Our line crews cut dead power cable in trenches and cabinets, where there is no room for long shears and the other hand is holding the cable.
We want a one-hand ratchet cable cutter for copper and aluminium cable.

1. Volume: 8,000 a year.
2. Cable: stranded copper or aluminium, up to 380 mm² of conductor and 52 mm over the sheath. It is not for steel. The cable must be sheared, not crushed.
3. The tool must go round a cable from the side, because often neither end is free.
4. One hand, squeezing with no more than 350 N, must cut the largest cable in at most 60 squeezes.
5. The tool must bear that 350 N without permanent damage at any point of the cut, even if the blades meet something too hard to cut.
6. When the hand relaxes, the cut must not open again. The user must also be able to back out of a half-finished cut.
7. With the handles open, the span over the grips where the fingers lie must be no more than 100 mm.
8. Closed for carrying, it must fit a bag pocket of 360 x 160 mm and weigh no more than 1.1 kg. It must not spring open in the bag.
9. It is used outdoors in rain and dust, with gloves. No electrical insulation is needed.
10. Expect up to 20 cuts a day. Our workshop must be able to resharpen the blades without having to set the clearance between them again.

## Design

**What the cable and the hand ask for**

The hand works about 120 mm below the handle's pivot. I design for 400 N there, which leaves a margin over the 350 N asked: 400 N x 0.12 m = 48 Nm. A 52 mm cable held against a pivot boss of 9.5 mm radius has its centre about 36 mm from the pivot. The worst load cases are a full squeeze early in the cut on something hard, and the same torque resting on whatever holds the blade between squeezes.

**Decisions**

1. **A toothed sector blade, driven by a pawl.**
   - Plain shears lose. I want about 220 Nm at the blade, and 350 N would need a handle of 220 / 350 = 0.63 m, against a 360 mm pocket.
   - A straight blade pushed by a rack also loses. The edge would get only the pawl's push of 3.1 kN. A sector driven at 70.5 mm radius gives 220 / 0.036 = 6.1 kN at the cable's centre.

2. **An open hook as the frame.** The jaw is 53 mm round and its mouth is 52.7 mm, so the cable enters from the side while the sector is swung away. The sector's tail then passes under the cable into the housing.

3. **Rim radius set by the cable.** Boss plus cable is 9.5 + 52 = 61.5 mm, so the tail's inner radius is 62 mm. A tail 9 mm deep puts the tooth tips at 71 mm. The rim has module 1, on a circle of 141 teeth.

4. **One small tooth per squeeze.**
   - The pawl pushes over 20° of handle swing and turns the sector 3.4°: one tooth of 2.55°, plus the run-back and overtravel. The mean torque ratio is 20 / 3.4 = 5.9.
   - This gives 48 x 5.9 = 280 Nm. Taking off about a fifth for pin friction leaves the 220 Nm.
   - Module 2 would halve the squeezes, but at the same swing it would also halve the force. Doubling the swing would open the grips far beyond 100 mm.

5. **Two pawls with two teeth each.** The rim force is 220 / 0.0705 = 3.1 kN. The feed pawl sits in the moving handle, about 11 mm from its pivot. The holding pawl sits in the fixed handle and keeps the cut while the hand relaxes. Its ribbed tail sticks out at the right as the release lever.

6. **Blade clearance fixed by ground lengths.**
   - The hook at its seat (6.3 mm) and the sector's hub (6 mm) sit on a bolt with a 12.35 mm shank, which leaves 0.05 mm. The washer is tight on the shoulder.
   - A nut that set the play would need resetting after every sharpening. Here only the outward bevels are ground, and the flat faces stay as they are.
   - At the end of the cut, 24 mm from the pivot, the edge takes 220 / 0.024 = 9.2 kN. With the rim's 3.1 kN the bolt carries at most 12.3 kN over 78 mm², or about 160 MPa in shear. The hub's middle lies 3 mm from the shear plane, so the bolt also bends: 12.3 kN x 3 mm = 37 Nm on 98 mm³, or about 380 MPa.

7. **The housing guides the rim.** Hook and cover stand 10.6 mm apart. The sector's rim is 10.4 mm thick, so the cover stops the blades from spreading. Inside the rim the sector is sunk to a 4.5 mm web, which saves 4.6 g per cm².

8. **Folded sheet handles.** Each is 2 mm C45 with its cheeks 6.2 mm apart, and the pawls run between them. The fixed handle is weakest across the bores for its lower dowel. There it sees 400 N x 110 mm = 44 Nm on a section modulus of about 105 mm³, or 420 MPa, which is why the sheet is heat treated.

9. **Dowels hold the fixed handle.** Two collars are pressed into hook, cover and rear cheek. Screw friction alone would have to resist the hand's moment on collars only 23 mm apart. At an estimated 2.6 kN each, the cheek's 7 x 2 mm bore sees 190 MPa.

10. **A half-turn lock.** The knob's round stem blocks a nose on the moving handle, and a flat on the stem frees it. A sprung ball holds either setting.

**How each family is made at 8,000 a year**

- Hook and sector: O1 tool steel, drop forged, machined, hardened in oil and ground. This asks for 6° draft, rounded edges and grinding stock. The sector's rim is hobbed, so its module is a standard one.
- Handles and cover: C45 sheet, blanked and heat treated, with the bores that locate ground afterwards. The handles need one thickness and a straight fold.
- Pawls: 42CrMo4, metal injection moulded, hardened and ground on the teeth. Each needs a flat face to stand on.
- Bolt and handle pin (42CrMo4) and collars (23MnB4): cold headed, then ground where they fit.
- Knob: turned from free-cutting bar.
- Grips: PVC moulded over the handles and keyed through holes in them.
- Springs: coiled from wire.

**Bought**

- Six M5 x 8 button-head screws (ISO 7380)
- M8 thin nut (ISO 4035) and washer (ISO 7089)
- Two DIN 6799 clips, size 7
- Two 5 x 10 mm dowel pins and two 3 x 10 mm spring pins
- One 2.5 mm ball

**Building it from the cover forwards**

1. Mould the grips over the handles.
2. Moving handle: put in the feed spring, then the feed pawl, then the pawl pin and stop pin.
3. Fixed handle: put in the holding spring and holding pawl, then the collars and pawl pin.
4. Hook: press in its stop pin and the pivot bolt. Add the sector, washer and nut.
5. Stand the handle pin and stop collar in the cover. Press on the fixed handle and fit the rear screws.
6. Drop the moving handle on its pin and add the return spring.
7. Press on the hook with its sector, fit the front screws and clip the pin.
8. Fit the knob with its ball and spring, and clip it.

**Check against the brief**

1. *8,000 a year*: met by the choice of processes. Not costed.
2. *52 mm, 380 mm², sheared*: the size is met, but with only 0.7 mm to spare at the mouth and 0.5 mm between boss and tail, so an oval cable may need pressing in. The cut itself is to be tested.
3. *From the side*: met, through the 52.7 mm mouth. The sector is swung open and pushed up to the cable by hand; whether the tool hand can do that alone has to be tried before release.
4. *350 N, 60 squeezes*:
   - The count is met as drawn. The largest cable is gripped at about the fifth tooth and the edges overlap at the 59th, which makes 54 squeezes.
   - The force is missed for copper on my estimate, and still to be tested. 350 N gives about 193 Nm, or 8 kN at 24 mm from the pivot, where the cut ends. My estimate for 380 mm² of copper is 12 to 22 kN. Gearing down for even 12 kN would take 54 x 12 / 8 = 81 squeezes, and finer teeth under half as much load again, when point 5 finds the present ones too weak. Will the buyer accept a smaller copper cable, of about 380 x 8 / 22 = 138 mm² on the high estimate? Aluminium has no estimate yet: its force at the end of the cut must be worked out against the same 8 kN.
5. *No damage at 350 N*: missed in two places. If something hard fills the jaw in the first seven or so teeth, the tail's tooth roots can yield locally. The cable and the rim fix the tail's depth, and a sheathed cable loads it little there. A pawl's tooth can also yield if it bears alone. The rim needs more teeth, each deepening the tail by 0.5 mm at the cost of squeezes, size and mass, and the pawls need teeth ground to share the load. How many, and how closely given the hardened rim's own scatter, has to be worked out, and points 4 and 8 checked again.
6. *Hold and back out*: backing out is met. Opening the handle fully lifts the feed pawl, and a thumb lifts the holding pawl. Under load the handles must first be squeezed. Holding is to be tested, since the pawl's drop-in has only about 0.2 mm in hand at the rim with the worst scatter.
7. *100 mm span*: met as drawn down to 150 mm along the moving handle, but not below. Untapered, the grips would span about 107 mm at the little finger, and less swing would cost force or ratchet margin. Instead, each grip and its sheet taper on the outside, by 6 mm there. With the handle open, the outsides then lie 57 mm left and 39 mm right of the handle pin: 57 + 39 = 96 mm. At 150 mm along the moving handle it is 61 + 38 = 99 mm. A gloved hand may reach lower, and at 156 mm it is already 66 + 38 = 104 mm. So the span is still to be measured with one, and if the little finger lies there, the grips' lower ends must be slimmed.
8. *Pocket, mass, lock*: met as drawn, at about 325 x 142 mm and 0.9 to 1.0 kg, with the handle locked.
9. *Rain, dust, gloves*: to be tested. Most of the steel is blackened and the drive is yet to be given grease, but nothing is sealed.
10. *20 cuts a day, sharpening*: wear is to be tested. At 54 squeezes each, 20 cuts load the tool 1,080 times a day, so the fatigue of handles, sector, pawls and springs must be calculated too. Sharpening is met, since it leaves the 0.05 mm play alone.

**Next**

The model that follows has neither of these yet, and both hold up its release:

1. Settle the copper question with the buyer.
2. Size the rim and pawl teeth, then redraw them and the housing round them.

design.py (build123d, millimetres) builds the pieces and their assembly, and ends with product, the parts list, where each made piece names the folder of its shop programs. Its other words: bodies: what moves as one, the first standing still; joins: how the copies of a body hold; joints: a tree, each at 0 in the pose drawn; flexible: thin and springy; stops: copies that meet at the end of a range; followers: pushed along until they touch; springs: their two ends; order: each copy with the way it comes from, and how far; show: about six seconds of the product at work; stands: false if it is held, hung or bolted down; yearly: how many are made in a year; spec: the ratings, loads, sizes and flows of such a product; tolerances: datums, sizes and fits that matter, by piece. Part 1 of 2:

FILE: design.py
"""One-hand ratchet cable cutter for copper and aluminium cable to 52 mm.

Flat pieces are sketched as seen from the front, with z toward the user and z = 0 in the shear plane.
Hook, cover, handles and grips have their origin on the handle pin, the others on their own pivots.
"""
import math

from build123d import *


def polar(length, angle):
    return Vector(length, 0).rotate(Axis.Z, angle)


def heading(way):
    return math.degrees(math.atan2(way.Y, way.X))


def corner(point, radius=0):
    return (point.X, point.Y, radius)


# Centres, from the handle pin
PIN_HEIGHT = 176
PIVOT = Vector(1.5, 88.5)
STOP_COLLAR, PAWL_COLLAR, SPRING_COLLAR = COLLARS = Vector(-10, 13.5), Vector(39, 13.5), Vector(34.5, -9.5)
DOWEL_COLLARS = PAWL_COLLAR, SPRING_COLLAR  # these carry the fixed handle
KNOB = Vector(23.5, -2)
FEED_PIVOT, HOLD_PIVOT = Vector(8.5, -6.9), Vector(28.5, 7)

# Layers
HOOK_T, WEB_T, HUB_T, SHEET_T, PAWL_T, FORK = 6, 4.5, 6, 2, 5.7, 6.2  # FORK is the room between a handle's cheeks
SHEAR_PLAY, GUIDE_PLAY, SIDE_PLAY, SWING_PLAY = 0.05, 0.15, 0.2, 0.3
GAP = FORK + 2 * (SHEET_T + SIDE_PLAY)  # between hook and cover
RIM_T = GAP - SHEAR_PLAY - GUIDE_PLAY  # the sector's rim fills the gap, so that the cover guides it
MID, COVER_BACK = -GAP / 2, -GAP - SHEET_T
FIXED_MID = MID - SIDE_PLAY  # the fixed handle is clamped to the cover

# Both blades
DRAFT, POCKET_DRAFT, FACE_STOCK = 6, 25, 1.2
BOSS_R, PIVOT_D = 9.5, 10
EDGE_LAND, HOOK_EDGE_ANGLE, SECTOR_EDGE_ANGLE = 0.2, 45, 60  # ground along the forged bevels

# Hook blade; outlines are corners (x, y, radius)
JAW_R, JAW_WAY, LIP_WAY, LIP_L = 26.5, -75, -82, 18  # the lip falls away from the jaw and leaves a mouth of 52.7
BACK_R, BACK_WAY, BACK_END = 50.5, -60, -36
JAW = PIVOT + polar(BOSS_R + JAW_R, JAW_WAY)
BACK = PIVOT + polar(BACK_R - BOSS_R, BACK_WAY)
THROAT = BACK + polar(BACK_R, BACK_END) + polar(29.5, BACK_END - 90)
LIP = JAW + polar(JAW_R, LIP_WAY) + polar(LIP_L, LIP_WAY - 90)
FOOT_LEFT, FOOT_BOTTOM = -18, -16.5
FOOT = [(LIP.X, LIP.Y, 25), (FOOT_LEFT, 20.5, 7), (FOOT_LEFT, -4, 3), (25, FOOT_BOTTOM, 10), (45, FOOT_BOTTOM, 4), (THROAT.X, THROAT.Y, 15)]
PAD_R, PAD_H = 7, 0.3  # a ground seat under the bolt's head
HOOK_ROUND = 1.5
BEVEL_FOOT_R, BEVEL_TOP_R, BEVEL_SHIFT = 24.5, 35, Vector(2.5, 0.5)
HOOK_EDGE = (84, -130)  # from and to, round the jaw
HOOK_POCKETS, POCKET_RADII, POCKET_DEPTH = [(3, 52), (-55, -3)], (34.5, 45.5), 1.2
LABEL, LABEL_SIZE, LABEL_DEPTH = (13, 12.5), (25, 11), 0.6
MARK_SPAN, MARK_D = 25, 4  # the marks for open and locked
MARKS = [KNOB + polar(MARK_SPAN / 2, a) for a in (0, 180)]

# Sector blade
MODULE, TEETH, FLANK, BACKLASH = 1, 141, 25, 0.4  # even V teeth
TOOTH = 360 / TEETH
PITCH_R = MODULE * TEETH / 2
TIP_R, ROOT_R = PITCH_R + MODULE / 2, PITCH_R - 1.25 * MODULE  # stub teeth, hobbed to full depth and topped
RIM_STOCK = 2.5
TAIL_R, TAIL_FROM, TAIL_TO, TAIL_BLEND = 62, 272, 311, 8.5  # the rim runs on under the cable as a tail
WEB_R, WEB_ROUND = 65, 2  # the back is sunk to a web inside the rim
GUSSET, GUSSET_WAY, GUSSET_BLEND = 56.5, 262, 20  # a chord of the web's edge leaves the tail's root at full thickness
TAIL_LEAD, TAIL_LEAD_ANGLE = 0.5, 8  # both faces of its tip slope to find the slot
SPINE_WAY, SPINE_OFFSET, SPINE_ROUND = 126.5, 7.3, 5
LOBES = [(-20.5, 0.3, 12), (-32.3, -3.3, 11), (-36.7, -23, 30), (-28.7, -39, 22), (-22.2, -45, 14)]
EDGE_START = heading(Vector(LOBES[0][:2])) + math.degrees(math.acos(BOSS_R / math.hypot(*LOBES[0][:2])))  # where the edge leaves the boss
LOBE_END, TAIL_ROOT = (-16.7, -55.5, 12), polar(TAIL_R, TAIL_FROM) + polar(TAIL_BLEND, TAIL_FROM - 90)
EDGE_END = Vector(LOBE_END[:2]) + (TAIL_ROOT - Vector(LOBE_END[:2])).normalized() * 4.5  # 59 from the pivot, in the sheath of the largest cable
RUN_OUT = [corner(EDGE_END + polar(10, 25)), corner(EDGE_END, 1.5)]  # the ground edge turns off the blade before the tail
SECTOR_BEVEL, GUSSET_BEVEL, SECTOR_LAND = 30, 56, 1
EDGE_CLEAR = 8  # the ground edge ends so far from the boss
SECTOR_HOLE, SECTOR_HOLE_D = (-46.5, 27), 13
SECTOR_POCKET = [(-61.5, 15.5, 4), (-61.5, -13.5, 60), (-55.5, -34, 4), (-45.5, -34, 4), (-48.5, -14.5, 100), (-48, 15.5, 4)]
SECTOR_POCKET_DEPTH = 0.8
RIBS, RIB_FIRST, RIB_PITCH, FLUTE_D, END_FLUTE = 7, 27.5, 4, 3, 4
FLUTES = [RIB_FIRST + RIB_PITCH * (k - 0.5) for k in range(RIBS + 1)]

# Collars, pins and screws
COLLAR_D, SPIGOT_D, SPIGOT_L, SPIGOT_PLAY, PRESS = 9, 7, 1.7, 0.1, 0.03
DOWEL_PRESS, DOWEL_PLAY = 0.02, 0.03  # of the dowel collars and pawl pins in their ground bores
STOP_COLLAR_SIZE = GAP, SPIGOT_L, SPIGOT_D - SPIGOT_PLAY  # between its shoulders, and each spigot's length and diameter
COLLAR_SIZE = GAP - SHEET_T, SPIGOT_L + SHEET_T, SPIGOT_D + DOWEL_PRESS  # a dowel, pressed into hook, cover and the fixed handle's rear cheek, which it also clamps
UNDER_HEAD, MOUTH = 0.5, 0.6  # the radius under bolt and pin heads, and the chamfer that clears it
SCREW_D, SCREW_L, SINK_D, SINK_DEPTH = 5, 8, 10, 2  # ISO 7380
PIN_D, PIN_PLAY, PIN_HEAD_D, PIN_HEAD_H, PIN_END = 8, 0.05, 12, 2.5, 1.5
GROOVE_D, GROOVE_W, CLIP_D, CLIP_T = 7, 0.95, 14, 0.9  # for DIN 6799 7
END_PLAY = 0.4  # of handle pin and knob
PIN_GRIP = HOOK_T - COVER_BACK + END_PLAY  # from under a head to the clip's groove
PIN_HEAD = [(0, PIN_HEAD_H, 0), (PIN_HEAD_D / 2, PIN_HEAD_H, 1), (PIN_HEAD_D / 2, 0, 0.3)]
BOLT_HEAD_D, BOLT_HEAD_H = 16, 4
BOLT_THREAD_D, BOLT_PITCH, BOLT_THREAD_L = 8, 1.25, 7  # M8 for an ISO 7089 washer and an ISO 4035 nut
BOLT_KEY, BOLT_KEY_DEPTH = 4, 3  # a hexagon socket in its end holds it against the nut
BOLT_SHANK = PAD_H + HOOK_T + SHEAR_PLAY + HUB_T  # the washer is tight on its shoulder, which sets the blades' play
BOLT_SEAT_D, BOLT_JOURNAL_D = PIVOT_D + PRESS, PIVOT_D - 0.04
BOLT_END, BOLT_SEAT_END = -BOLT_SHANK - BOLT_THREAD_L, 0.5 - HOOK_T
BOLT_HEAD = [(0, BOLT_HEAD_H, 0), (3.5, BOLT_HEAD_H, 15), (BOLT_HEAD_D / 2, BOLT_HEAD_H - 1.3, 1.5), (BOLT_HEAD_D / 2, 0, 0.4)]
BOLT_STEPS = [(BOLT_SEAT_D / 2, BOLT_SEAT_END, 0), (BOLT_JOURNAL_D / 2, BOLT_SEAT_END, 0), (BOLT_JOURNAL_D / 2, -BOLT_SHANK, 0.15), (BOLT_THREAD_D / 2, -BOLT_SHANK, 0)]
WASHER_T, NUT_H, NUT_AF, CLIP_TURN = 1.6, 4, 13, 100
PAWL_PIN_D, DOWEL_L, DOWEL_LEAD = 5, 10, 0.5  # ISO 8734
STOP_PIN_D, STOP_PIN_WALL, STOP_PIN_SLOT = 3, 0.6, 0.36  # ISO 8752

# Lock knob and its detent
KNOB_D, KNOB_RIM, KNOB_H, STEM_PLAY = 16, 6, 8, 0.1
DOT_R, DOT_D = 3, 4
FLAT_AT, FLAT_W = 0.7, 4
FLAT_Z = -END_PLAY - HOOK_T - SIDE_PLAY - SHEET_T / 2
KNOB_HEAD = [(0, KNOB_H, 0), (4.5, KNOB_H, 8), (KNOB_D / 2, KNOB_RIM, 1.5), (KNOB_D / 2, 0.4, 0), (KNOB_D / 2 - 0.4, 0, 0)]
BALL_D, BALL_R, BALL_HOLE_D, BALL_HOLE_L, SEAT_D = 2.5, 5.8, 2.6, 5.2, 2
SEATS = [KNOB + polar(BALL_R, a) for a in (90, 270)]
BALL_Z = HOOK_T + BALL_D / 2 * math.sqrt(2) - SEAT_D / 2
DETENT_D, DETENT_WIRE = 2.4, 0.35
DETENT_L = HOOK_T + END_PLAY + BALL_HOLE_L - BALL_Z - BALL_D / 2

# Travel, in degrees
OPEN, BITE, SHUT = -23, -19, 1  # the feed pawl pushes from BITE to SHUT
FEED_DROP, FEED_LIFT, HOLD_DROP, HOLD_LIFT = 21.7, -6, 3.6, -3.7
CUT_TEETH, STROKES = 59, 7  # the edges overlap after so many teeth
OVERRUN = 0.16  # the sector turns on so far between the locked handle and its stop
HOLD_LEAD, HOLD_RIDE = 0.7, -2.2  # it runs back so far on to the holding pawl, which the next tooth holds lifted till then

# Pawls
FEED_GAPS, HOLD_GAPS = [k * TOOTH for k in (116, 115)], [k * TOOTH - HOLD_LEAD for k in (119, 118)]  # where their teeth lie in the rim
FEED_WAY, FEED_EYE_R, FEED_GATE, FEED_TOP, FEED_BACK, FEED_EYE_T, FEED_STEP, FEED_HOOK = 55, 4.5, 4.3, 3.7, -3.3, 3.6, 13, 10
FEED_UNDER = [(0, FEED_BACK, 0), (14.5, FEED_BACK, 10), (21.5, -1.2, 15), (31, -1.2, 10), (38.5, -2.9, 1)]
FEED_OVER = [(28.5, 5, 3), (20.5, 5, 5), (17, FEED_TOP, 5), (0, FEED_TOP, 0)]
FEED_STOP = FEED_PIVOT + Vector(15, FEED_TOP + STOP_PIN_D / 2).rotate(Axis.Z, FEED_WAY + FEED_DROP)  # in the handle; lifts the pawl at full opening
FEED_REST, FEED_REST_DEPTH = Vector(12, 15), 3.2  # in the hook; keeps the pawl out of the jaw while the sector is away
HOLD_BACK, HOLD_HORNS = [(10.5, 4, 0), (10.5, 9, 0), (14.5, 16.5, 3), (14.5, 21.5, 1)], [(14, 2.8), (11.8, 11.6)]
HOLD_FRONT = [(8.8, 17.3, 2), (1.7, 8.3, 10), (-8.8, -2.6, 4.4)]
PAWL_PLAY, NOSE_PLAY = 0.1, 0.05
TAIL_IN, TAIL_OUT, TAIL_END, TAIL_ROUND = 42.8, 47.7, -9, 1
THUMB_RIBS, THUMB_PITCH, THUMB_FLUTE_D = 3, 2.5, 1.5

# Handles: each is folded along a line, and its cheeks run from that line's lower end round to its upper end, mostly
FOLD_TOP = -20  # the folds end inside the grips, below the return spring
MOVING_FOLD = Vector(6.9, -170.5), Vector(11.5, FOLD_TOP)
MOVING_LEG = [(-7, -170.5, 6), (1.5, -148, 20), (-1.5, -106, 30), (-1.5, -28, 10), (-15, -22.5, 2), (-8, -18, 1.5), (-17.3, -13.5, 8),
              (-18, 9, 0), (-10, 9, 0), (-9, 14.5, 0), (0.5, 17.3, 10), (9.8, 13, 3)]
HORNS, HORN_R = [(-18, 5.5), (-5.5, 15.4)], 0.5
RETURN_SEAT = Vector(16.5, -11.6)  # the return spring rocks on the cheeks' heel here, and stands on the fixed handle's cheeks
MOVING_HEEL = [(16.8, -5.7, 1), (13.6, -7.6, 0.8), (RETURN_SEAT.X, RETURN_SEAT.Y + 0.7, 2), (RETURN_SEAT.X, -14.3, 2)]
MOVING_FRONT = MOVING_LEG + [(12, 7.2, 3), (21.3, 4.5, 1.5), (22.2, 1, 0), (14.5, 1, 1.5)] + MOVING_HEEL
MOVING_REAR = MOVING_LEG + [(12, 7.2, 10)] + MOVING_HEEL
MOVING_KEYS = [(1, -163), (3, -100)]
MOVING_BORES = [(Vector(), PIN_D), (FEED_PIVOT, PAWL_PIN_D - DOWEL_PRESS)]
FIXED_BACK = 28.1
FIXED_FOLD = Vector(FIXED_BACK, -170), Vector(FIXED_BACK, FOLD_TOP)
FIXED_CHEEK = [(42.5, -170, 6), (34, -148, 20), (38, -106, 30), (39, -33, 10), (52, -23, 2), (44, -19.5, 2), (44, -4, 10),
               (49, 12, 10), (46, 21, 5), (35, 21, 5), (22.3, 8.5, 5.3), (24.5, 3.2, 1.5), (FIXED_BACK, 1, 3), (FIXED_BACK, -3.5, 3), (25.8, -6.5, 0.8), (FIXED_BACK, -7.1, 0.5)]
FIXED_KEYS = [(34.2, -163), (34, -100)]
FIXED_BORES = [(HOLD_PIVOT, PAWL_PIN_D + DOWEL_PLAY)]  # the pin slips in, and hook and cover keep it there
FRONT_BORE_D = COLLAR_D + DOWEL_PLAY  # the collars slip through the front cheek and seat on the rear one
KEY_D = 4  # holes that key the grips

# Cover
COVER = [(FOOT_LEFT + 0.3, 20.3, 7), (FOOT_LEFT + 0.3, -6, 4), (2, FOOT_BOTTOM, 10), (44, FOOT_BOTTOM, 4), (44, 0, 12), (53, 20, 10), (46, 40, 5), (25, 28, 50), (-3, 24.5, 25)]
COVER_HOLES = [(Vector(), PIN_D), (KNOB, PIN_D)] + [(at, SPIGOT_D) for at in COLLARS]

# Grips: rows of (y, left x, right x, half thickness); both taper on the outside toward the little finger, to keep the open span small
GRIP_TOP, GRIP_FULLNESS, GRIP_DRAFT = -17, 2.8, 3
MOVING_GRIP = [(-177, -1, 10.5, 4.5), (-175, -5, 13.5, 8), (-171, -7.8, 14.7, 9.5), (-164, -8.8, 15, 10), (-156, -5, 15.3, 10), (-148, -2.2, 15.6, 10),
               (-133, -2.8, 16, 9.7), (-126, -3.3, 16.2, 9.5), (-117, -4, 16.5, 9.5), (-108, -4.8, 16.8, 9.5), (-100, -5.2, 17, 9.5), (-90, -6.3, 17.3, 9.5),
               (-78, -4.7, 17.7, 9.5), (-64, -6.3, 18.1, 9.5), (-54, -5.2, 18.4, 9.5), (-43, -5, 18.8, 9.5), (-35, -5.8, 19, 9.5), (-29, -8.5, 19.2, 10),
               (-26.3, -11.5, 19.3, 10.7), (-24.7, -17, 19.4, 12.6), (-22, -19.7, 19.4, 13), (-19.3, -20, 19.4, 12), (-17.8, -19, 19.3, 9.5), (-16.5, -17, 19, 7.5)]
FIXED_GRIP = [(-176, 25.5, 34, 4.5), (-174, 22.3, 39.5, 8), (-170, 20.5, 43, 9.5), (-164, 20, 44, 10), (-157, 20, 41.2, 10), (-149, 20, 37.9, 10),
              (-141, 20, 38, 10), (-129, 20, 39.1, 10), (-121, 20.2, 39.9, 9.7), (-110, 20.3, 41.2, 9.5), (-91, 20.4, 42.8, 9.5), (-75, 20.5, 43.3, 9.5),
              (-55, 20.5, 42.8, 9.5), (-42, 20.5, 42.5, 9.5), (-35, 20.5, 43.3, 9.5), (-29.5, 20.5, 46.8, 10), (-26.7, 20.5, 52, 10.7), (-25, 20.6, 56.3, 12.6),
              (-23, 20.6, 57.5, 13), (-19.7, 20.6, 53.5, 12), (-18, 20.7, 49.5, 9.5), (-16.5, 21, 46.5, 7.5)]
MOVING_HOLLOW, FIXED_HOLLOW = ((7, -142), (5.5, -159)), ((29.5, -141), (31.5, -159))
LEG_POCKET, LEG_POCKET_SIZE, LEG_POCKET_DEPTH, LEG_POCKET_DRAFT = Vector(30.5, GRIP_TOP + 0.5), 4, 6, 3  # holds the holding spring's leg
TROUGH_PLAY, TROUGH_FALL = 0.2, 20  # each grip cradles an end coil of the return spring and falls away under the others
HOLLOW_R, HOLLOW_Z = 7, 8.5
PANEL, PANEL_SIZE, PANEL_LEAN, PANEL_Z = (9, -98), (10.5, 57), -1.8, 8
MOVING_SPOT, FIXED_SPOT, SPOT_D, SPOT_Z = (6.5, -36), (31.5, -39), 4.5, 9

MIN_Z = (Align.CENTER, Align.CENTER, Align.MIN)
MAX_Z = (Align.CENTER, Align.CENTER, Align.MAX)


def rounded(corners, close=True):
    """Straight lines through the corners, each rounded to its radius."""
    radii = [c[2] for c in (corners if close else corners[1:-1])]
    with BuildLine(mode=Mode.PRIVATE) as line:
        FilletPolyline(*[c[:2] for c in corners], radius=radii, close=close)
    return line.wire()


def plate(corners):
    face = Face(rounded(corners))
    return face if face.normal_at().Z > 0 else -face


def drafted(face, height, angle):
    """A face extruded up or down, narrowing by the angle."""
    base = Plane(face.center(), z_dir=(0, 0, height))
    body = Solid.extrude(face, (0, 0, height))
    return body.draft(body.faces().filter_by(base, reverse=True), base, angle)


def bevel(edge, land, angle, height=HOOK_T + 0.5):
    """What a bevel takes off the metal on the left of an edge."""
    inward = (edge % 0).rotate(Axis.Z, 90)
    slope = inward + Vector(0, 0, math.tan(math.radians(angle)))
    foot = edge @ 0 + Vector(0, 0, land) - slope * 0.15
    top = foot + slope * (height / slope.Z)
    return Solid.sweep(Face(Wire.make_polygon([foot, top, foot + Vector(0, 0, height)])), edge)


def boss(centre):
    """The pivot boss, which keeps its full thickness where the bevel runs out."""
    return Solid.make_cone(BOSS_R + 1.5, BOSS_R + 0.2, HOOK_T + 2, Plane(centre))


def swing_room(collar, low, high):
    """Room for a collar beside a piece that swings about the origin: it touches only at the two ends of the swing."""
    short = math.degrees(SWING_PLAY / collar.length)
    with BuildSketch(mode=Mode.PRIVATE) as room:
        SlotArc(Edge.make_three_point_arc(*[collar.rotate(Axis.Z, -a) for a in (high - short, (low + high) / 2, low + short)]), COLLAR_D + 2 * SWING_PLAY)
    return room.face()


# ---------------------------------------------------------------- blades

def hook_outline():
    with BuildSketch(mode=Mode.PRIVATE) as outline:
        with BuildLine():
            add(rounded([corner(JAW + polar(JAW_R, LIP_WAY)), *FOOT, corner(BACK + polar(BACK_R, BACK_END))], close=False))
            CenterArc(BACK, BACK_R, BACK_END, BACK_WAY + 180 - BACK_END)
            CenterArc(PIVOT, BOSS_R, BACK_WAY + 180, JAW_WAY + 180 - BACK_WAY)
            CenterArc(JAW, JAW_R, LIP_WAY, JAW_WAY + 180 - LIP_WAY)
        make_face()
    return outline.face()


def hook_edge():
    return Wire(Edge.make_three_point_arc(*[JAW + polar(JAW_R, a) for a in (HOOK_EDGE[0], 0, HOOK_EDGE[1])]))


def hook_forging():
    """The hook in front of the shear plane, as forged."""
    with BuildPart(mode=Mode.PRIVATE) as wedge:
        for z, centre, r in ((0, JAW, BEVEL_FOOT_R), (HOOK_T, JAW + BEVEL_SHIFT, BEVEL_TOP_R)):
            with BuildSketch(Plane.XY.offset(z)):
                with Locations(centre - Vector(JAW_R, 0)):
                    SlotCenterToCenter(2 * JAW_R, 2 * r)
        loft()
        add(boss(PIVOT), mode=Mode.SUBTRACT)
    with BuildPart(mode=Mode.PRIVATE) as hook:
        extrude(hook_outline(), HOOK_T, taper=DRAFT)
        fillet(hook.edges().group_by(Axis.Z)[-1], HOOK_ROUND)
        add(wedge.part, mode=Mode.SUBTRACT)
        with BuildSketch(Plane.XY.offset(HOOK_T)) as pockets:
            for start, end in HOOK_POCKETS:
                with BuildLine():
                    inner, outer = [CenterArc(BACK, r, start, end - start) for r in POCKET_RADII]
                    Line(inner @ 0, outer @ 0)
                    Line(inner @ 1, outer @ 1)
                make_face()
            fillet(pockets.vertices(), 2.5)
        extrude(amount=-POCKET_DEPTH, taper=POCKET_DRAFT, mode=Mode.SUBTRACT)
        with BuildSketch(Plane.XY.offset(HOOK_T)):
            with Locations(LABEL):
                RectangleRounded(*LABEL_SIZE, 1.5)
        extrude(amount=-LABEL_DEPTH, taper=POCKET_DRAFT, mode=Mode.SUBTRACT)
        with BuildSketch(Plane.XY.offset(HOOK_T)):
            with Locations(PIVOT):
                Circle(PAD_R)
        extrude(amount=PAD_H + FACE_STOCK, taper=DRAFT)
    return hook.part

def make_hook_blade():
    with BuildPart() as hook:
        add(hook_forging())
        split(bisect_by=Plane.XY.offset(HOOK_T + PAD_H), keep=Keep.BOTTOM)
        add(bevel(hook_edge(), EDGE_LAND, HOOK_EDGE_ANGLE), mode=Mode.SUBTRACT)
        with Locations(PIVOT + Vector(0, 0, HOOK_T + PAD_H)):
            CounterSinkHole(PIVOT_D / 2, PIVOT_D / 2 + MOUTH, counter_sink_angle=90)
        with Locations(FEED_REST):
            Cylinder(STOP_PIN_D / 2, FEED_REST_DEPTH, align=MIN_Z, mode=Mode.SUBTRACT)
        with Locations((0, 0, HOOK_T)):
            with Locations((0, 0), KNOB):
                Hole(PIN_D / 2)
            with Locations(*COLLARS):
                CounterBoreHole(SPIGOT_D / 2, SINK_D / 2, SINK_DEPTH)
            with Locations(*MARKS):
                Cone(0, MARK_D / 2, MARK_D / 2 * math.tan(math.radians(30)), align=MAX_Z, mode=Mode.SUBTRACT)
            with Locations(*SEATS):
                Cone(0, SEAT_D / 2, SEAT_D / 2, align=MAX_Z, mode=Mode.SUBTRACT)
    return hook.part


def on_spine(along, out=0):
    return Vector(along, -SPINE_OFFSET - out).rotate(Axis.Z, SPINE_WAY)

def sector_outline():
    rim = TIP_R + RIM_STOCK
    peak, neck = [on_spine(math.sqrt(r**2 - SPINE_OFFSET**2)) for r in (rim, BOSS_R)]
    tail = polar(TAIL_R, TAIL_FROM)
    with BuildSketch(mode=Mode.PRIVATE) as outline:
        with BuildLine():
            Line(neck, peak)
            CenterArc((0, 0), rim, heading(peak), TAIL_TO - heading(peak))
            CenterArc(polar((rim + TAIL_R) / 2, TAIL_TO), (rim - TAIL_R) / 2, TAIL_TO, 180)
            CenterArc((0, 0), TAIL_R, TAIL_FROM, TAIL_TO - TAIL_FROM)
            add(rounded([corner(polar(BOSS_R, EDGE_START)), *LOBES, LOBE_END, corner(TAIL_ROOT, 20), corner(tail)], close=False))
            CenterArc((0, 0), BOSS_R, EDGE_START, heading(neck) + 360 - EDGE_START)
        make_face()
        fillet([outline.vertices().sort_by_distance(p)[0] for p in (peak, neck)], SPINE_ROUND)
    return outline.face()


def sector_edge(start):
    """The two-lobed cutting edge, from so far beyond the boss to where it runs out."""
    first = polar(BOSS_R, EDGE_START)
    first += (Vector(LOBES[0][:2]) - first).normalized() * start
    return rounded([*RUN_OUT, LOBE_END, *LOBES[::-1], corner(first)], close=False)


def tail_tip():
    return Edge.make_line(*[Vector(r, 5).rotate(Axis.Z, TAIL_TO) for r in (TIP_R + 2, TAIL_R - 2)])


def sector_forging():
    """The sector behind the shear plane, as forged: a thin web between hub and rim, which still have their stock."""
    high = RIM_T + FACE_STOCK
    with BuildSketch(mode=Mode.PRIVATE) as web:
        Circle(WEB_R)
        split(bisect_by=Plane(polar(GUSSET, GUSSET_WAY), z_dir=polar(-1, GUSSET_WAY)))
        fillet(web.vertices().sort_by(Axis.X)[0], GUSSET_BLEND)
        split(bisect_by=Plane.YZ.offset(BOSS_R + 5), keep=Keep.BOTTOM)
    inside = drafted(web.face(), high + 1, -DRAFT) - boss(Vector())
    with BuildPart(mode=Mode.PRIVATE) as sink:
        add(inside)
        split(bisect_by=Plane.XY.offset(WEB_T))
        fillet(sink.faces().sort_by(Axis.Z)[0].outer_wire().edges(), WEB_ROUND)
        with Locations((0, 0, HUB_T + FACE_STOCK)):
            Cylinder(2 * BOSS_R, high + 1 - HUB_T - FACE_STOCK, align=MIN_Z)
    with BuildPart(mode=Mode.PRIVATE) as sector:
        add(drafted(sector_outline(), high, DRAFT))
        fillet(sector.edges().group_by(Axis.Z)[-1], FACE_STOCK)
        add(bevel(sector_edge(EDGE_CLEAR), SECTOR_LAND, GUSSET_BEVEL, high), mode=Mode.SUBTRACT)
        add(sink.part + (bevel(sector_edge(0), SECTOR_LAND, SECTOR_BEVEL, WEB_T) & inside), mode=Mode.SUBTRACT)
    return mirror(sector.part, Plane.XY, mode=Mode.PRIVATE)


def gap_half(r):
    # Half a tooth gap; the involute flanks are drawn straight
    return math.pi * MODULE / 4 + BACKLASH / 2 + (r - PITCH_R) * math.tan(math.radians(FLANK))


def make_sector_blade():
    with BuildPart() as sector:
        add(sector_forging())
        Cylinder(TIP_R, RIM_T, align=MAX_Z, mode=Mode.INTERSECT)
        with Locations((0, 0, -HUB_T)):
            Cylinder(2 * BOSS_R, RIM_T, align=MAX_Z, mode=Mode.SUBTRACT)
        add(bevel(sector_edge(EDGE_CLEAR), EDGE_LAND, SECTOR_EDGE_ANGLE, RIM_T + 0.5).mirror(Plane.XY), mode=Mode.SUBTRACT)
        lead_in = bevel(tail_tip(), -TAIL_LEAD, TAIL_LEAD_ANGLE, 1)
        add([lead_in, lead_in.mirror(Plane.XY.offset(-RIM_T / 2))], mode=Mode.SUBTRACT)
        add(drafted(plate(SECTOR_POCKET), -SECTOR_POCKET_DEPTH, POCKET_DRAFT), mode=Mode.SUBTRACT)
        with BuildSketch():
            with PolarLocations(0, TEETH):
                Polygon(*[(r, side * gap_half(r)) for r, side in ((ROOT_R, -1), (TIP_R + 0.1, -1), (TIP_R + 0.1, 1), (ROOT_R, 1))], align=None)
            with Locations(*[on_spine(s) for s in FLUTES[1:-1]]):  # leave the thumb ribs standing
                Circle(FLUTE_D / 2)
            with Locations(on_spine(FLUTES[0] - END_FLUTE / 2), on_spine(FLUTES[-1] + END_FLUTE / 2)):
                SlotCenterToCenter(END_FLUTE, FLUTE_D, rotation=SPINE_WAY)
        extrude(amount=-RIM_T, mode=Mode.SUBTRACT)
        Hole(PIVOT_D / 2)
        with Locations(SECTOR_HOLE):
            Hole(SECTOR_HOLE_D / 2)
    return sector.part


# ---------------------------------------------------------------- handles and cover

def cheek(fold, corners):
    return plate([corner(fold[0]), *corners, corner(fold[1])])


def moving_cheeks():
    """The horns either side of the left collar end the stroke; the front cheek's nose rests on the knob's stem."""
    faces = []
    for corners in (MOVING_FRONT, MOVING_REAR):
        with BuildSketch(mode=Mode.PRIVATE) as sketch:
            add(cheek(MOVING_FOLD, corners))
            add(swing_room(STOP_COLLAR, OPEN, SHUT), mode=Mode.SUBTRACT)
            with Locations(KNOB):
                Circle(PIN_D / 2, mode=Mode.SUBTRACT)
            fillet([sketch.vertices().sort_by_distance(p)[0] for p in HORNS], HORN_R)
        faces.append(sketch.face())
    return faces


def fixed_cheeks():
    return [cheek(FIXED_FOLD, FIXED_CHEEK)] * 2


def handle(cheeks, fold, side, holes, keys):
    """Two cheeks and the half-round fold that joins them, on their right (side 1) or left."""
    along = fold[1] - fold[0]
    across = along.normalized().rotate(Axis.Z, -90 * side)
    with BuildPart(mode=Mode.PRIVATE) as core:
        extrude(Pos(Z=MID + FORK / 2) * cheeks[0], SHEET_T)
        extrude(Pos(Z=MID - FORK / 2) * cheeks[1], -SHEET_T)
        with BuildSketch(Plane(fold[0] + Vector(0, 0, MID), x_dir=across, z_dir=along)):
            Circle(FORK / 2 + SHEET_T)
            Circle(FORK / 2, mode=Mode.SUBTRACT)
            split(bisect_by=Plane.YZ)
        extrude(amount=along.length)
        for at, d in [*holes, *[(at, KEY_D) for at in keys]]:
            with Locations(at):
                Hole(d / 2)
    return core.part


def make_moving_handle():
    return handle(moving_cheeks(), MOVING_FOLD, 1, [*MOVING_BORES, (FEED_STOP, STOP_PIN_D)], MOVING_KEYS)


def make_fixed_handle():
    with BuildPart() as core:
        add(handle(fixed_cheeks(), FIXED_FOLD, -1, FIXED_BORES, FIXED_KEYS))
        with Locations(*DOWEL_COLLARS):
            CounterBoreHole(SPIGOT_D / 2, FRONT_BORE_D / 2, -MID)
    return core.part


def make_cover():
    with BuildPart() as cover:
        extrude(plate(COVER), SHEET_T)
        for at, d in COVER_HOLES:
            with Locations(at):
                Hole(d / 2)
        Cone(PIN_D / 2 + MOUTH, PIN_D / 2, MOUTH, align=MIN_Z, mode=Mode.SUBTRACT)
    return cover.part


# ---------------------------------------------------------------- grips

def even(rows, count=80):
    """Rows at even steps, on curves that pass through the given ones and never overshoot them."""
    steps = [math.hypot(b[0] - a[0], max(abs(v - u) for u, v in zip(a[1:], b[1:]))) for a, b in zip(rows, rows[1:])]
    rates = [[(v - u) / h for u, v in zip(a, b)] for a, b, h in zip(rows, rows[1:], steps)]
    slopes = [rates[0], *([2 * p * q / (p + q) if p * q > 0 else 0 for p, q in zip(a, b)] for a, b in zip(rates, rates[1:])), rates[-1]]
    for i in range(count):
        s, k = i * sum(steps) / (count - 1), 0
        while k < len(steps) - 1 and s > steps[k]:
            s, k = s - steps[k], k + 1
        t, h = s / steps[k], steps[k]
        yield [(1 + 2 * t) * (1 - t) ** 2 * a + t * (1 - t) ** 2 * h * p + t * t * (3 - 2 * t) * b + t * t * (t - 1) * h * q
               for a, b, p, q in zip(rows[k], rows[k + 1], slopes[k], slopes[k + 1])]


def grip_section(y, left, right, half):
    """The front half of a full oval, which leans in from the mould's parting."""
    lean, points = math.tan(math.radians(GRIP_DRAFT)), []
    for k in range(13):
        way = polar(1, 15 * k)
        way /= (abs(way.X) ** GRIP_FULLNESS + abs(way.Y) ** GRIP_FULLNESS) ** (1 / GRIP_FULLNESS)
        points.append(((left + right) / 2 + way.X * ((right - left) / 2 - lean * half * way.Y), y, MID + half * way.Y))
    ends = [Vector(-lean, 0, side) * half * math.radians(15) for side in (1, -1)]
    return Wire([Edge.make_spline(points, ends, parameters=list(range(13)), scale=False), Edge.make_line(points[-1], points[0])])


def grip_body(rows, hollow, spot, panel=False):
    """A grip's outside: guard, shaft and flared end, with a finger hollow on each face and a sunk spot in front."""
    start, end = [Vector(*p) for p in hollow]
    with BuildPart(mode=Mode.PRIVATE) as grip:
        add(Solid.make_loft([grip_section(*row) for row in even(rows)]))
        for y, way in ((rows[0][0] + 1, 1), (GRIP_TOP, -1)):  # drafted ends
            split(bisect_by=Plane((0, y, MID), z_dir=Vector(0, way).rotate(Axis.X, -way * GRIP_DRAFT)))
        axis = Plane((start + end) / 2 + Vector(0, 0, MID + HOLLOW_Z + HOLLOW_R), x_dir=end - start)
        with BuildSketch(axis):
            SlotCenterToCenter((end - start).length, 2 * HOLLOW_R)
            split(bisect_by=Plane.XZ)
        revolve(axis=Axis(axis.origin, axis.x_dir), mode=Mode.SUBTRACT)
        mirror(about=Plane.XY.offset(MID))
        with BuildSketch(Plane.XY.offset(MID + SPOT_Z)):
            with Locations(spot):
                Circle(SPOT_D / 2)
        if panel:
            with BuildSketch(Plane.XY.offset(MID + PANEL_Z)):
                with Locations(PANEL):
                    RectangleRounded(*PANEL_SIZE, 1, rotation=PANEL_LEAN)
        extrude(amount=3, taper=-10, mode=Mode.SUBTRACT)
    return grip.part


def leg_pocket():
    mouth = Plane(LEG_POCKET + Vector(0, 0, MID), z_dir=(0, -1, 0))
    with BuildPart(mode=Mode.PRIVATE) as pocket:
        with BuildSketch(mouth):
            RectangleRounded(LEG_POCKET_SIZE, LEG_POCKET_SIZE, 0.5)
        extrude(amount=LEG_POCKET_DEPTH, taper=LEG_POCKET_DRAFT)
    return pocket.part


def trough(seat_x, side):
    """Room for the return spring in a grip's top, from the spring's seat to the right (side 1) or left."""
    way = polar(1, side * (90 - TROUGH_FALL) - 90)
    return Solid.make_cylinder(RETURN_D / 2 + TROUGH_PLAY, RETURN_L, Plane((seat_x, RETURN_SEAT.Y, MID), z_dir=way))


def overmoulded(body, *inside):
    """The plastic wraps the handle and fills its fold."""
    with BuildPart() as grip:
        add(body)
        for room in inside:
            add(room, mode=Mode.SUBTRACT)
    return grip.part


def make_moving_grip():
    return overmoulded(grip_body(MOVING_GRIP, MOVING_HOLLOW, MOVING_SPOT, panel=True), make_moving_handle(), trough(RETURN_SEAT.X, 1))


def make_fixed_grip():
    return overmoulded(grip_body(FIXED_GRIP, FIXED_HOLLOW, FIXED_SPOT), make_fixed_handle(), leg_pocket(), trough(FIXED_BACK, -1))


# ---------------------------------------------------------------- pawls

def nose(gaps, pivot, ride=0):
    """Corners of a pawl's teeth in these gaps of the rim, from the first driving face round to the last back."""
    tip, root = ROOT_R + 0.2, TIP_R + 0.25
    spots = [(Vector(r, side * (gap_half(r) - NOSE_PLAY)).rotate(Axis.Z, gap), 0.3) for gap in gaps for r, side in ((root, 1), (tip, 1), (tip, -1), (root, -1))]
    return [corner((PIVOT - pivot + spot).rotate(Axis.Z, ride), radius) for spot, radius in spots]


def on_strut(along, across, radius=0):
    return corner(Vector(along, across).rotate(Axis.Z, FEED_WAY), radius)


def feed_pawl_outline():
    with BuildSketch(mode=Mode.PRIVATE) as outline:
        add(plate([*[on_strut(*c) for c in FEED_UNDER], *nose(FEED_GAPS, FEED_PIVOT), *[on_strut(*c) for c in FEED_OVER]]))
        Circle(FEED_EYE_R)
        fillet([v for v in outline.vertices() if abs(Vector(v).length - FEED_EYE_R) < 1e-4 and Vector(v).Y * Vector(v).X != 0], 2)
        split(bisect_by=Plane.XZ.offset(FEED_GATE), keep=Keep.BOTTOM)  # a flat for the mould's gate
    return outline.face()


def make_feed_pawl():
    with BuildPart() as pawl:
        extrude(feed_pawl_outline(), -PAWL_T)
        with Locations(Location((0, 0, -FEED_EYE_T), (0, 0, FEED_WAY)) * Pos(FEED_STEP, 0)):  # room for its spring
            Box(40, 20, PAWL_T, align=(Align.MAX, Align.CENTER, Align.MAX), mode=Mode.SUBTRACT)
        Hole((PAWL_PIN_D + PAWL_PLAY) / 2)
    return pawl.part


def holding_pawl_outline():
    """Toothed strut and ribbed release tail; the collar between them stops the pawl both ways."""
    inner, outer, end = TAIL_IN - HOLD_PIVOT.X, TAIL_OUT - HOLD_PIVOT.X, TAIL_END - HOLD_PIVOT.Y
    with BuildSketch(mode=Mode.PRIVATE) as outline:
        add(plate([*HOLD_BACK, *nose(HOLD_GAPS, HOLD_PIVOT, HOLD_RIDE), *HOLD_FRONT, (inner, -6.5, 3), (inner, end, TAIL_ROUND), (outer, end, 0.8), (outer, 0, 4)]))
        add(swing_room(PAWL_COLLAR - HOLD_PIVOT, HOLD_LIFT, HOLD_DROP), mode=Mode.SUBTRACT)
        fillet([outline.vertices().sort_by_distance(p)[0] for p in HOLD_HORNS], HORN_R)
        with Locations(*[(outer, end + THUMB_PITCH * (k + 1)) for k in range(THUMB_RIBS)]):
            Circle(THUMB_FLUTE_D / 2, mode=Mode.SUBTRACT)
    return outline.face()


def make_holding_pawl():
    with BuildPart() as pawl:
        extrude(holding_pawl_outline(), -PAWL_T)
        Hole((PAWL_PIN_D + PAWL_PLAY) / 2)
    return pawl.part


# ---------------------------------------------------------------- round pieces

def turned(corners):
    """A solid of revolution about z from corners (r, z, radius)."""
    with BuildPart(mode=Mode.PRIVATE) as body:
        with BuildSketch(Plane.XZ):
            add(plate(corners))
        revolve(axis=Axis.Z)
    return body.part

def make_pivot_bolt():
    thread = BOLT_THREAD_D / 2
    with BuildPart() as bolt:
        add(turned([*BOLT_HEAD, (BOLT_SEAT_D / 2, 0, UNDER_HEAD), *BOLT_STEPS, (thread, BOLT_END + 0.8, 0), (thread - 0.8, BOLT_END, 0), (0, BOLT_END, 0)]))
        with BuildSketch(Plane.XY.offset(BOLT_END)):
            RegularPolygon(BOLT_KEY / 2, 6, major_radius=False)
        extrude(amount=BOLT_KEY_DEPTH, mode=Mode.SUBTRACT)
        with Locations((0, 0, BOLT_END + BOLT_KEY_DEPTH)):
            Cone(BOLT_KEY / 2, 0, BOLT_KEY / 2 * math.tan(math.radians(31)), align=MIN_Z, mode=Mode.SUBTRACT)
    return bolt.part


def grooved_stem(d, grip, root=0):
    """Corners from under a head down a stem, with a clip's groove at its end."""
    r, end = d / 2, -grip - GROOVE_W - PIN_END
    return [(r, 0, root), (r, -grip, 0), (GROOVE_D / 2, -grip, 0), (GROOVE_D / 2, -grip - GROOVE_W, 0), (r, -grip - GROOVE_W, 0), (r, end + 0.5, 0), (r - 0.5, end, 0), (0, end, 0)]


def make_handle_pin():
    return turned(PIN_HEAD + grooved_stem(PIN_D - PIN_PLAY, PIN_GRIP, UNDER_HEAD))


def collar_profile(length, spigot_l, spigot_d, bore=SCREW_D, stock=0):
    spigot, body, shoulder = spigot_d / 2 + stock, COLLAR_D / 2 + stock, length / 2 + stock
    end = length / 2 + spigot_l
    half = [(bore / 2, end), (spigot - 0.3, end), (spigot, end - 0.3), (spigot, shoulder), (body - 0.2, shoulder), (body, shoulder - 0.4)]
    return [(r, z, 0) for r, z in half] + [(r, -z, 0) for r, z in half[::-1]]


def make_collar():
    return turned(collar_profile(*COLLAR_SIZE))

def make_stop_collar():
    return turned(collar_profile(*STOP_COLLAR_SIZE))


def make_lock_knob():
    with BuildPart() as knob:
        add(turned(KNOB_HEAD + grooved_stem(PIN_D - STEM_PLAY, PIN_GRIP)))
        with Locations((FLAT_AT, 0, FLAT_Z)):  # half a turn brings this flat to the handle's nose
            Box(PIN_D, PIN_D, FLAT_W, align=(Align.MIN, Align.CENTER, Align.CENTER), mode=Mode.SUBTRACT)
        with Locations((0, BALL_R)):
            Cylinder(BALL_HOLE_D / 2, BALL_HOLE_L, align=MIN_Z, mode=Mode.SUBTRACT)
        with Locations((DOT_R, 0, KNOB_H)):
            Cone(0, DOT_D / 2, DOT_D / 2 * math.tan(math.radians(30)), align=MAX_Z, mode=Mode.SUBTRACT)
    return knob.part


# ---------------------------------------------------------------- springs

def coil(wire, radius, turns, hand, posts, over, hook=0):
    """Sizes of a torsion spring whose legs lie against two posts (place from its axis, radius) and reach over them."""
    angles, legs = [], []
    for (post, r), side, extra in zip(posts, (1, -1), over):
        reach = radius + r + wire / 2
        angles.append(heading(post) + side * math.degrees(math.acos(reach / post.length)))
        legs.append(math.sqrt(post.length**2 - reach**2) + extra)
    return dict(wire=wire, radius=radius, pitch=hand * (wire + 0.04), start=angles[0], sweep=(angles[1] - angles[0]) % 360 + 360 * turns, legs=legs, hook=hook)


HOOK_BEND = 1
FEED_COIL = coil(0.7, 3.1, 1, -1, [(Vector(on_strut(FEED_HOOK, FEED_BACK - 0.62)), -0.35), (FEED_STOP - FEED_PIVOT, STOP_PIN_D / 2)], (-HOOK_BEND, 2), hook=2)
LEG_REST = LEG_POCKET + Vector(-LEG_POCKET_SIZE / 2) + polar(LEG_POCKET_DEPTH - 1, LEG_POCKET_DRAFT - 90)
HOLD_COIL = coil(0.7, 5.1, 3, 1, [(Vector(TAIL_IN + TAIL_ROUND, TAIL_END + TAIL_ROUND) - SPRING_COLLAR, TAIL_ROUND), (LEG_REST - SPRING_COLLAR, 0)], (2.4, 0))
RETURN_D, RETURN_WIRE, RETURN_L = 10, 1.1, FIXED_BACK - RETURN_SEAT.X  # hook and cover guide it


def rise(c):
    return c["pitch"] * c["sweep"] / 360


def wire_path(c):
    """The wire's centre line, from the first leg to the second."""
    steps = round(c["sweep"] / 90)
    angles = [c["start"] + c["sweep"] * k / steps for k in range(steps + 1)]
    points = [polar(c["radius"], a) + Vector(0, 0, rise(c) * k / steps) for k, a in enumerate(angles)]
    ways = [polar(2 * math.pi * c["radius"], a + 90) + Vector(0, 0, c["pitch"] * (0 < k < steps)) for k, a in enumerate(angles)]
    into, out = ways[0].normalized(), ways[-1].normalized()
    arm = 4 / 3 * c["radius"] * math.tan(math.radians(c["sweep"] / steps / 4))
    turns = [Edge.make_bezier(p, p + u.normalized() * arm, q - v.normalized() * arm, q) for p, q, u, v in zip(points, points[1:], ways, ways[1:])]
    tip = points[0] - into * c["legs"][0]
    edges = [Edge.make_line(tip, points[0]), *turns, Edge.make_line(points[-1], points[-1] + out * c["legs"][1])]
    if c["hook"]:
        knee = tip + (Vector(0, 0, 1) - into) * HOOK_BEND
        edges = [Edge.make_line(knee + Vector(0, 0, c["hook"]), knee), Edge.make_tangent_arc(knee, (0, 0, -1), tip)] + edges
    return edges


def tips(c, place):
    """The ends of the first and the second leg, in the product."""
    path = wire_path(c)
    return [tuple((place * Pos(p)).position) for p in (path[0] @ 0, path[-1] @ 1)]


def torsion_spring(c):
    path = wire_path(c)
    with BuildPart() as spring:
        with BuildSketch(Plane(path[0] @ 0, z_dir=path[0] % 0)):
            Circle(c["wire"] / 2)
        sweep(path=Wire(path))
    return spring.part


def compression_spring(d, wire, length):
    with BuildPart() as spring:
        Cylinder(d / 2, length, align=MIN_Z)
        Hole(d / 2 - wire)
    return spring.part


def make_return_spring():
    return compression_spring(RETURN_D, RETURN_WIRE, RETURN_L)


def make_feed_spring():
    return torsion_spring(FEED_COIL)


def make_holding_spring():
    return torsion_spring(HOLD_COIL)


def make_detent_spring():
    return compression_spring(DETENT_D, DETENT_WIRE, DETENT_L)


# ---------------------------------------------------------------- bought parts

def make_screw():
    """ISO 7380 M5."""
    with BuildPart() as screw:
        add(turned([(0, 2.75, 0), (2.6, 2.75, 1), (4.75, 1.3, 1.2), (4.75, 0, 0), (SCREW_D / 2, 0, 0), (SCREW_D / 2, 0.6 - SCREW_L, 0), (1.9, -SCREW_L, 0), (0, -SCREW_L, 0)]))
        with BuildSketch(Plane.XY.offset(2.75)):
            RegularPolygon(1.5, 6, major_radius=False)
        extrude(amount=-1.7, mode=Mode.SUBTRACT)
    return screw.part


def make_pivot_nut():
    """ISO 4035 M8."""
    with BuildPart() as nut:
        with BuildSketch():
            RegularPolygon(NUT_AF / 2, 6, major_radius=False)
        extrude(amount=NUT_H)
        Hole(BOLT_THREAD_D / 2)
    return nut.part


def make_washer():
    """ISO 7089 M8."""
    with BuildPart() as washer:
        Cylinder(8, WASHER_T, align=MIN_Z)
        Hole(4.2)
    return washer.part


def make_clip():
    """DIN 6799 7, open toward +x."""
    with BuildPart() as clip:
        with BuildSketch():
            Circle(CLIP_D / 2)
            Circle(GROOVE_D / 2, mode=Mode.SUBTRACT)
            Polygon((0, -2.9), (3, -2.9), (8, -4.5), (8, 4.5), (3, 2.9), (0, 2.9), align=None, mode=Mode.SUBTRACT)
            for way in (115, 245):
                SlotArc(Edge.make_three_point_arc(*[polar(3.9, way + a) for a in (-22, 0, 22)]), 2, mode=Mode.SUBTRACT)
        extrude(amount=CLIP_T)
    return clip.part


def make_pawl_pin():
    """ISO 8734 5 m6 x 10."""
    with BuildPart() as pin:
        with Locations((0, 0, DOWEL_LEAD)):
            Cylinder(PAWL_PIN_D / 2, DOWEL_L - DOWEL_LEAD, align=MIN_Z)
        fillet(pin.edges().sort_by(Axis.Z)[-1], 0.4)
        Cone(PAWL_PIN_D / 2 - DOWEL_LEAD * math.tan(math.radians(15)), PAWL_PIN_D / 2, DOWEL_LEAD, align=MIN_Z)
    return pin.part


def make_stop_pin():
    """ISO 8752 3 x 10."""
    with BuildPart() as pin:
        Cylinder(STOP_PIN_D / 2, DOWEL_L, align=MIN_Z)
        chamfer(pin.edges().filter_by(GeomType.CIRCLE), STOP_PIN_WALL, STOP_PIN_WALL / 2)
        Hole(STOP_PIN_D / 2 - STOP_PIN_WALL)
        Box(STOP_PIN_SLOT, STOP_PIN_D, DOWEL_L, align=(Align.CENTER, Align.MAX, Align.MIN), mode=Mode.SUBTRACT)
    return pin.part


def make_ball():
    with BuildPart() as ball:
        Sphere(BALL_D / 2)
    return ball.part


# ---------------------------------------------------------------- assembly

def at(centre=Vector(), z=0, turn=0, flip=False):
    """A place in the upright tool."""
    return Location((0, 0, PIN_HEIGHT), (90, 0, 0)) * Location((centre.X, centre.Y, z), (0, 0, turn)) * Rot(X=180 * flip)


def point(centre=Vector(), z=MID):
    return tuple(at(centre, z).position)


FEED_AT = at(FEED_PIVOT, MID + PAWL_T / 2 - FEED_EYE_T - 0.45)
HOLD_AT = at(SPRING_COLLAR, FIXED_MID - rise(HOLD_COIL) / 2)
HUB_BACK = -SHEAR_PLAY - HUB_T

if __name__ == "__main__":
    collar, screw, clip, pawl_pin, stop_pin = make_collar(), make_screw(), make_clip(), make_pawl_pin(), make_stop_pin()
    assembly = Compound(children=[
        at() * make_hook_blade(),  # Hook blade-1
        at(PIVOT, -SHEAR_PLAY) * make_sector_blade(),  # Sector blade-1
        at(PIVOT, HOOK_T + PAD_H) * make_pivot_bolt(),  # Pivot bolt-1
        at(PIVOT, HUB_BACK, flip=True) * make_washer(),  # Washer-1
        at(PIVOT, HUB_BACK - WASHER_T, flip=True) * make_pivot_nut(),  # Pivot nut, thread lock-1
        at(z=COVER_BACK) * make_cover(),  # Cover-1
        at(STOP_COLLAR, MID) * make_stop_collar(),  # Stop collar-1
        *[at(c, MID + SHEET_T / 2) * collar for c in DOWEL_COLLARS],  # Collar
        *[at(c, HOOK_T - SINK_DEPTH) * screw for c in COLLARS],  # Housing screw, thread lock
        *[at(c, COVER_BACK, flip=True) * screw for c in COLLARS],  # Housing screw, thread lock
        at(z=FIXED_MID - MID) * make_fixed_handle(),  # Fixed handle-1
        at(z=FIXED_MID - MID) * make_fixed_grip(),  # Fixed grip-1
        at() * make_moving_handle(),  # Moving handle-1
        at() * make_moving_grip(),  # Moving grip-1
        at(z=COVER_BACK, flip=True) * make_handle_pin(),  # Handle pin-1
        at(z=HOOK_T + END_PLAY, turn=CLIP_TURN) * clip,  # Clip-1
        at(FEED_PIVOT, MID + PAWL_T / 2) * make_feed_pawl(),  # Feed pawl-1
        at(FEED_PIVOT, MID - DOWEL_L / 2) * pawl_pin,  # Pawl pin-1
        at(HOLD_PIVOT, FIXED_MID + PAWL_T / 2) * make_holding_pawl(),  # Holding pawl-1
        at(HOLD_PIVOT, FIXED_MID - DOWEL_L / 2) * pawl_pin,  # Pawl pin-2
        at(FEED_STOP, MID - DOWEL_L / 2) * stop_pin,  # Stop pin-1
        at(FEED_REST, FEED_REST_DEPTH - DOWEL_L) * stop_pin,  # Stop pin-2
        at(RETURN_SEAT, MID) * Rot(Y=90) * make_return_spring(),  # Return spring-1
        FEED_AT * make_feed_spring(),  # Feed spring-1
        HOLD_AT * make_holding_spring(),  # Holding spring-1
        at(KNOB, HOOK_T + END_PLAY) * make_lock_knob(),  # Lock knob-1
        at(KNOB, COVER_BACK, turn=-90, flip=True) * clip,  # Clip-2
        at(SEATS[0], BALL_Z) * make_ball(),  # Detent ball-1
        at(SEATS[0], BALL_Z + BALL_D / 2) * make_detent_spring(),  # Detent spring-1
    ])

FRONT, REAR, UP, DOWN = [0, -1, 0], [0, 1, 0], [0, 0, 1], [0, 0, -1]
CLIP_WAY = [-polar(1, CLIP_TURN).X, 0, -polar(1, CLIP_TURN).Y]
BLACK = "blackened steel"
SCREWS = [f"Housing screw, thread lock-{k + 1}" for k in range(2 * len(COLLARS))]


def made(folder, material, finish=BLACK):
    return {"folder": folder, "material": material, "finish": finish}


def hinge(name, on, moves, centre, **more):
    return {"name": name, "type": "hinge", "on": on, "moves": moves, "at": point(centre), "axis": FRONT, **more}


def put(way, travel, *copies):
    return {"put": list(copies), "from": way, "travel": travel}


def wound(copy, c, place, *bodies):
    first, second = zip(bodies, tips(c, place))
    return {"copy": copy, "from": first, "to": second}


def stroke(tooth):
    """One squeeze: the feed pawl pushes the sector past this tooth; the handle springs back, and the sector settles on the holding pawl."""
    return [{"move": {"squeeze": BITE}, "seconds": 0.1}, {"move": {"squeeze": SHUT, "cut": tooth * TOOTH + OVERRUN}, "seconds": 0.3},
            {"move": {"squeeze": OPEN, "cut": tooth * TOOTH - HOLD_LEAD}, "seconds": 0.2}]


product = {
    "name": "Ratchet cable cutter",
    "yearly": 8000,
    "pieces": {
        "Hook blade": made("hook_blade", "tool steel O1"),
        "Sector blade": made("sector_blade", "tool steel O1"),
        "Pivot bolt": {**made("pivot_bolt", "alloy steel 42CrMo4"),
                       "threads": [{"male": True, "d": BOLT_THREAD_D, "pitch": BOLT_PITCH, "from": [0, 0, -BOLT_SHANK], "to": [0, 0, -BOLT_SHANK - BOLT_THREAD_L]}]},
        "Cover": made("cover", "steel C45"),
        "Collar": made("collar", "bolt steel 23MnB4"),
        "Stop collar": made("stop_collar", "bolt steel 23MnB4"),
        "Fixed handle": made("fixed_handle", "steel C45"),
        "Moving handle": made("moving_handle", "steel C45"),
        "Fixed grip": made("fixed_grip", "PVC", "#37322f plastic"),
        "Moving grip": made("moving_grip", "PVC", "#37322f plastic"),
        "Handle pin": made("handle_pin", "alloy steel 42CrMo4"),
        "Feed pawl": made("feed_pawl", "alloy steel 42CrMo4"),
        "Holding pawl": made("holding_pawl", "alloy steel 42CrMo4"),
        "Lock knob": made("lock_knob", "free-cutting steel 11SMnPb30"),
        "Return spring": made("return_spring", "spring steel"),
        "Feed spring": made("feed_spring", "spring steel", "steel"),
        "Holding spring": made("holding_spring", "spring steel", "steel"),
        "Detent spring": made("detent_spring", "spring steel", "steel"),
        "Housing screw, thread lock": {"bought": f"ISO7380 M{SCREW_D}x{SCREW_L}", "finish": BLACK},
        "Pivot nut, thread lock": {"bought": "ISO4035 M8", "finish": BLACK},
        "Washer": {"bought": "ISO7089 M8", "material": "hardened steel, 300 HV", "finish": BLACK},
        "Clip": {"bought": "DIN6799 7", "finish": "steel"},
        "Detent ball": {"bought": f"BALL {BALL_D}"},
        "Pawl pin": {"bought": "hardened dowel pin 5 m6 x 10, steel, ISO 8734", "material": "hardened steel, 60 HRC", "finish": BLACK, "grams": 1.5},
        "Stop pin": {"bought": "slotted spring pin ISO 8752 3 x 10, heavy duty, 6.32 kN", "material": "spring steel", "finish": "oiled spring steel", "grams": 0.33, "flexible": True},
    },
    "bodies": {
        "frame": ["Hook blade-1"],  # takes in the handle pin and the washer, which are free to turn
        "sector": ["Sector blade-1"],
        "handle": ["Moving handle-1", "Moving grip-1", "Pawl pin-1", "Stop pin-1"],
        "feed pawl": ["Feed pawl-1"],
        "holding pawl": ["Holding pawl-1"],
        "knob": ["Lock knob-1", "Clip-2"],
        "ball": ["Detent ball-1"],
    },
    "joins": [
        ["Pivot bolt-1", "Hook blade-1", "press"],
        *[[collar, piece, "press"] for collar in ("Collar-1", "Collar-2") for piece in ("Fixed handle-1", "Cover-1", "Hook blade-1")],
        ["Stop pin-2", "Hook blade-1", "press"],
        ["Stop pin-1", "Moving handle-1", "press"],
        ["Pawl pin-1", "Moving handle-1", "press"],
        ["Clip-1", "Handle pin-1", "snap"],
        ["Clip-2", "Lock knob-1", "snap"],
        ["Fixed grip-1", "Fixed handle-1", "overmould"],
        ["Moving grip-1", "Moving handle-1", "overmould"],
    ],
    "joints": [
        hinge("lock", "frame", "knob", KNOB, holds_by=["Detent ball-1", "Hook blade-1"]),
        {"name": "detent", "type": "slide", "on": "knob", "moves": "ball", "at": point(SEATS[0], BALL_Z), "axis": FRONT, "range": [0, 0.5]},
        hinge("cut", "frame", "sector", PIVOT, holds_by=["Holding pawl-1", "Sector blade-1"]),
        hinge("squeeze", "frame", "handle", Vector(), range=[OPEN, SHUT], after={"lock": 180}, holds_by=["Lock knob-1", "Moving handle-1"]),
        hinge("feed", "handle", "feed pawl", FEED_PIVOT, range=[FEED_LIFT, FEED_DROP]),
        hinge("hold", "frame", "holding pawl", HOLD_PIVOT, range=[HOLD_LIFT, HOLD_DROP]),
    ],
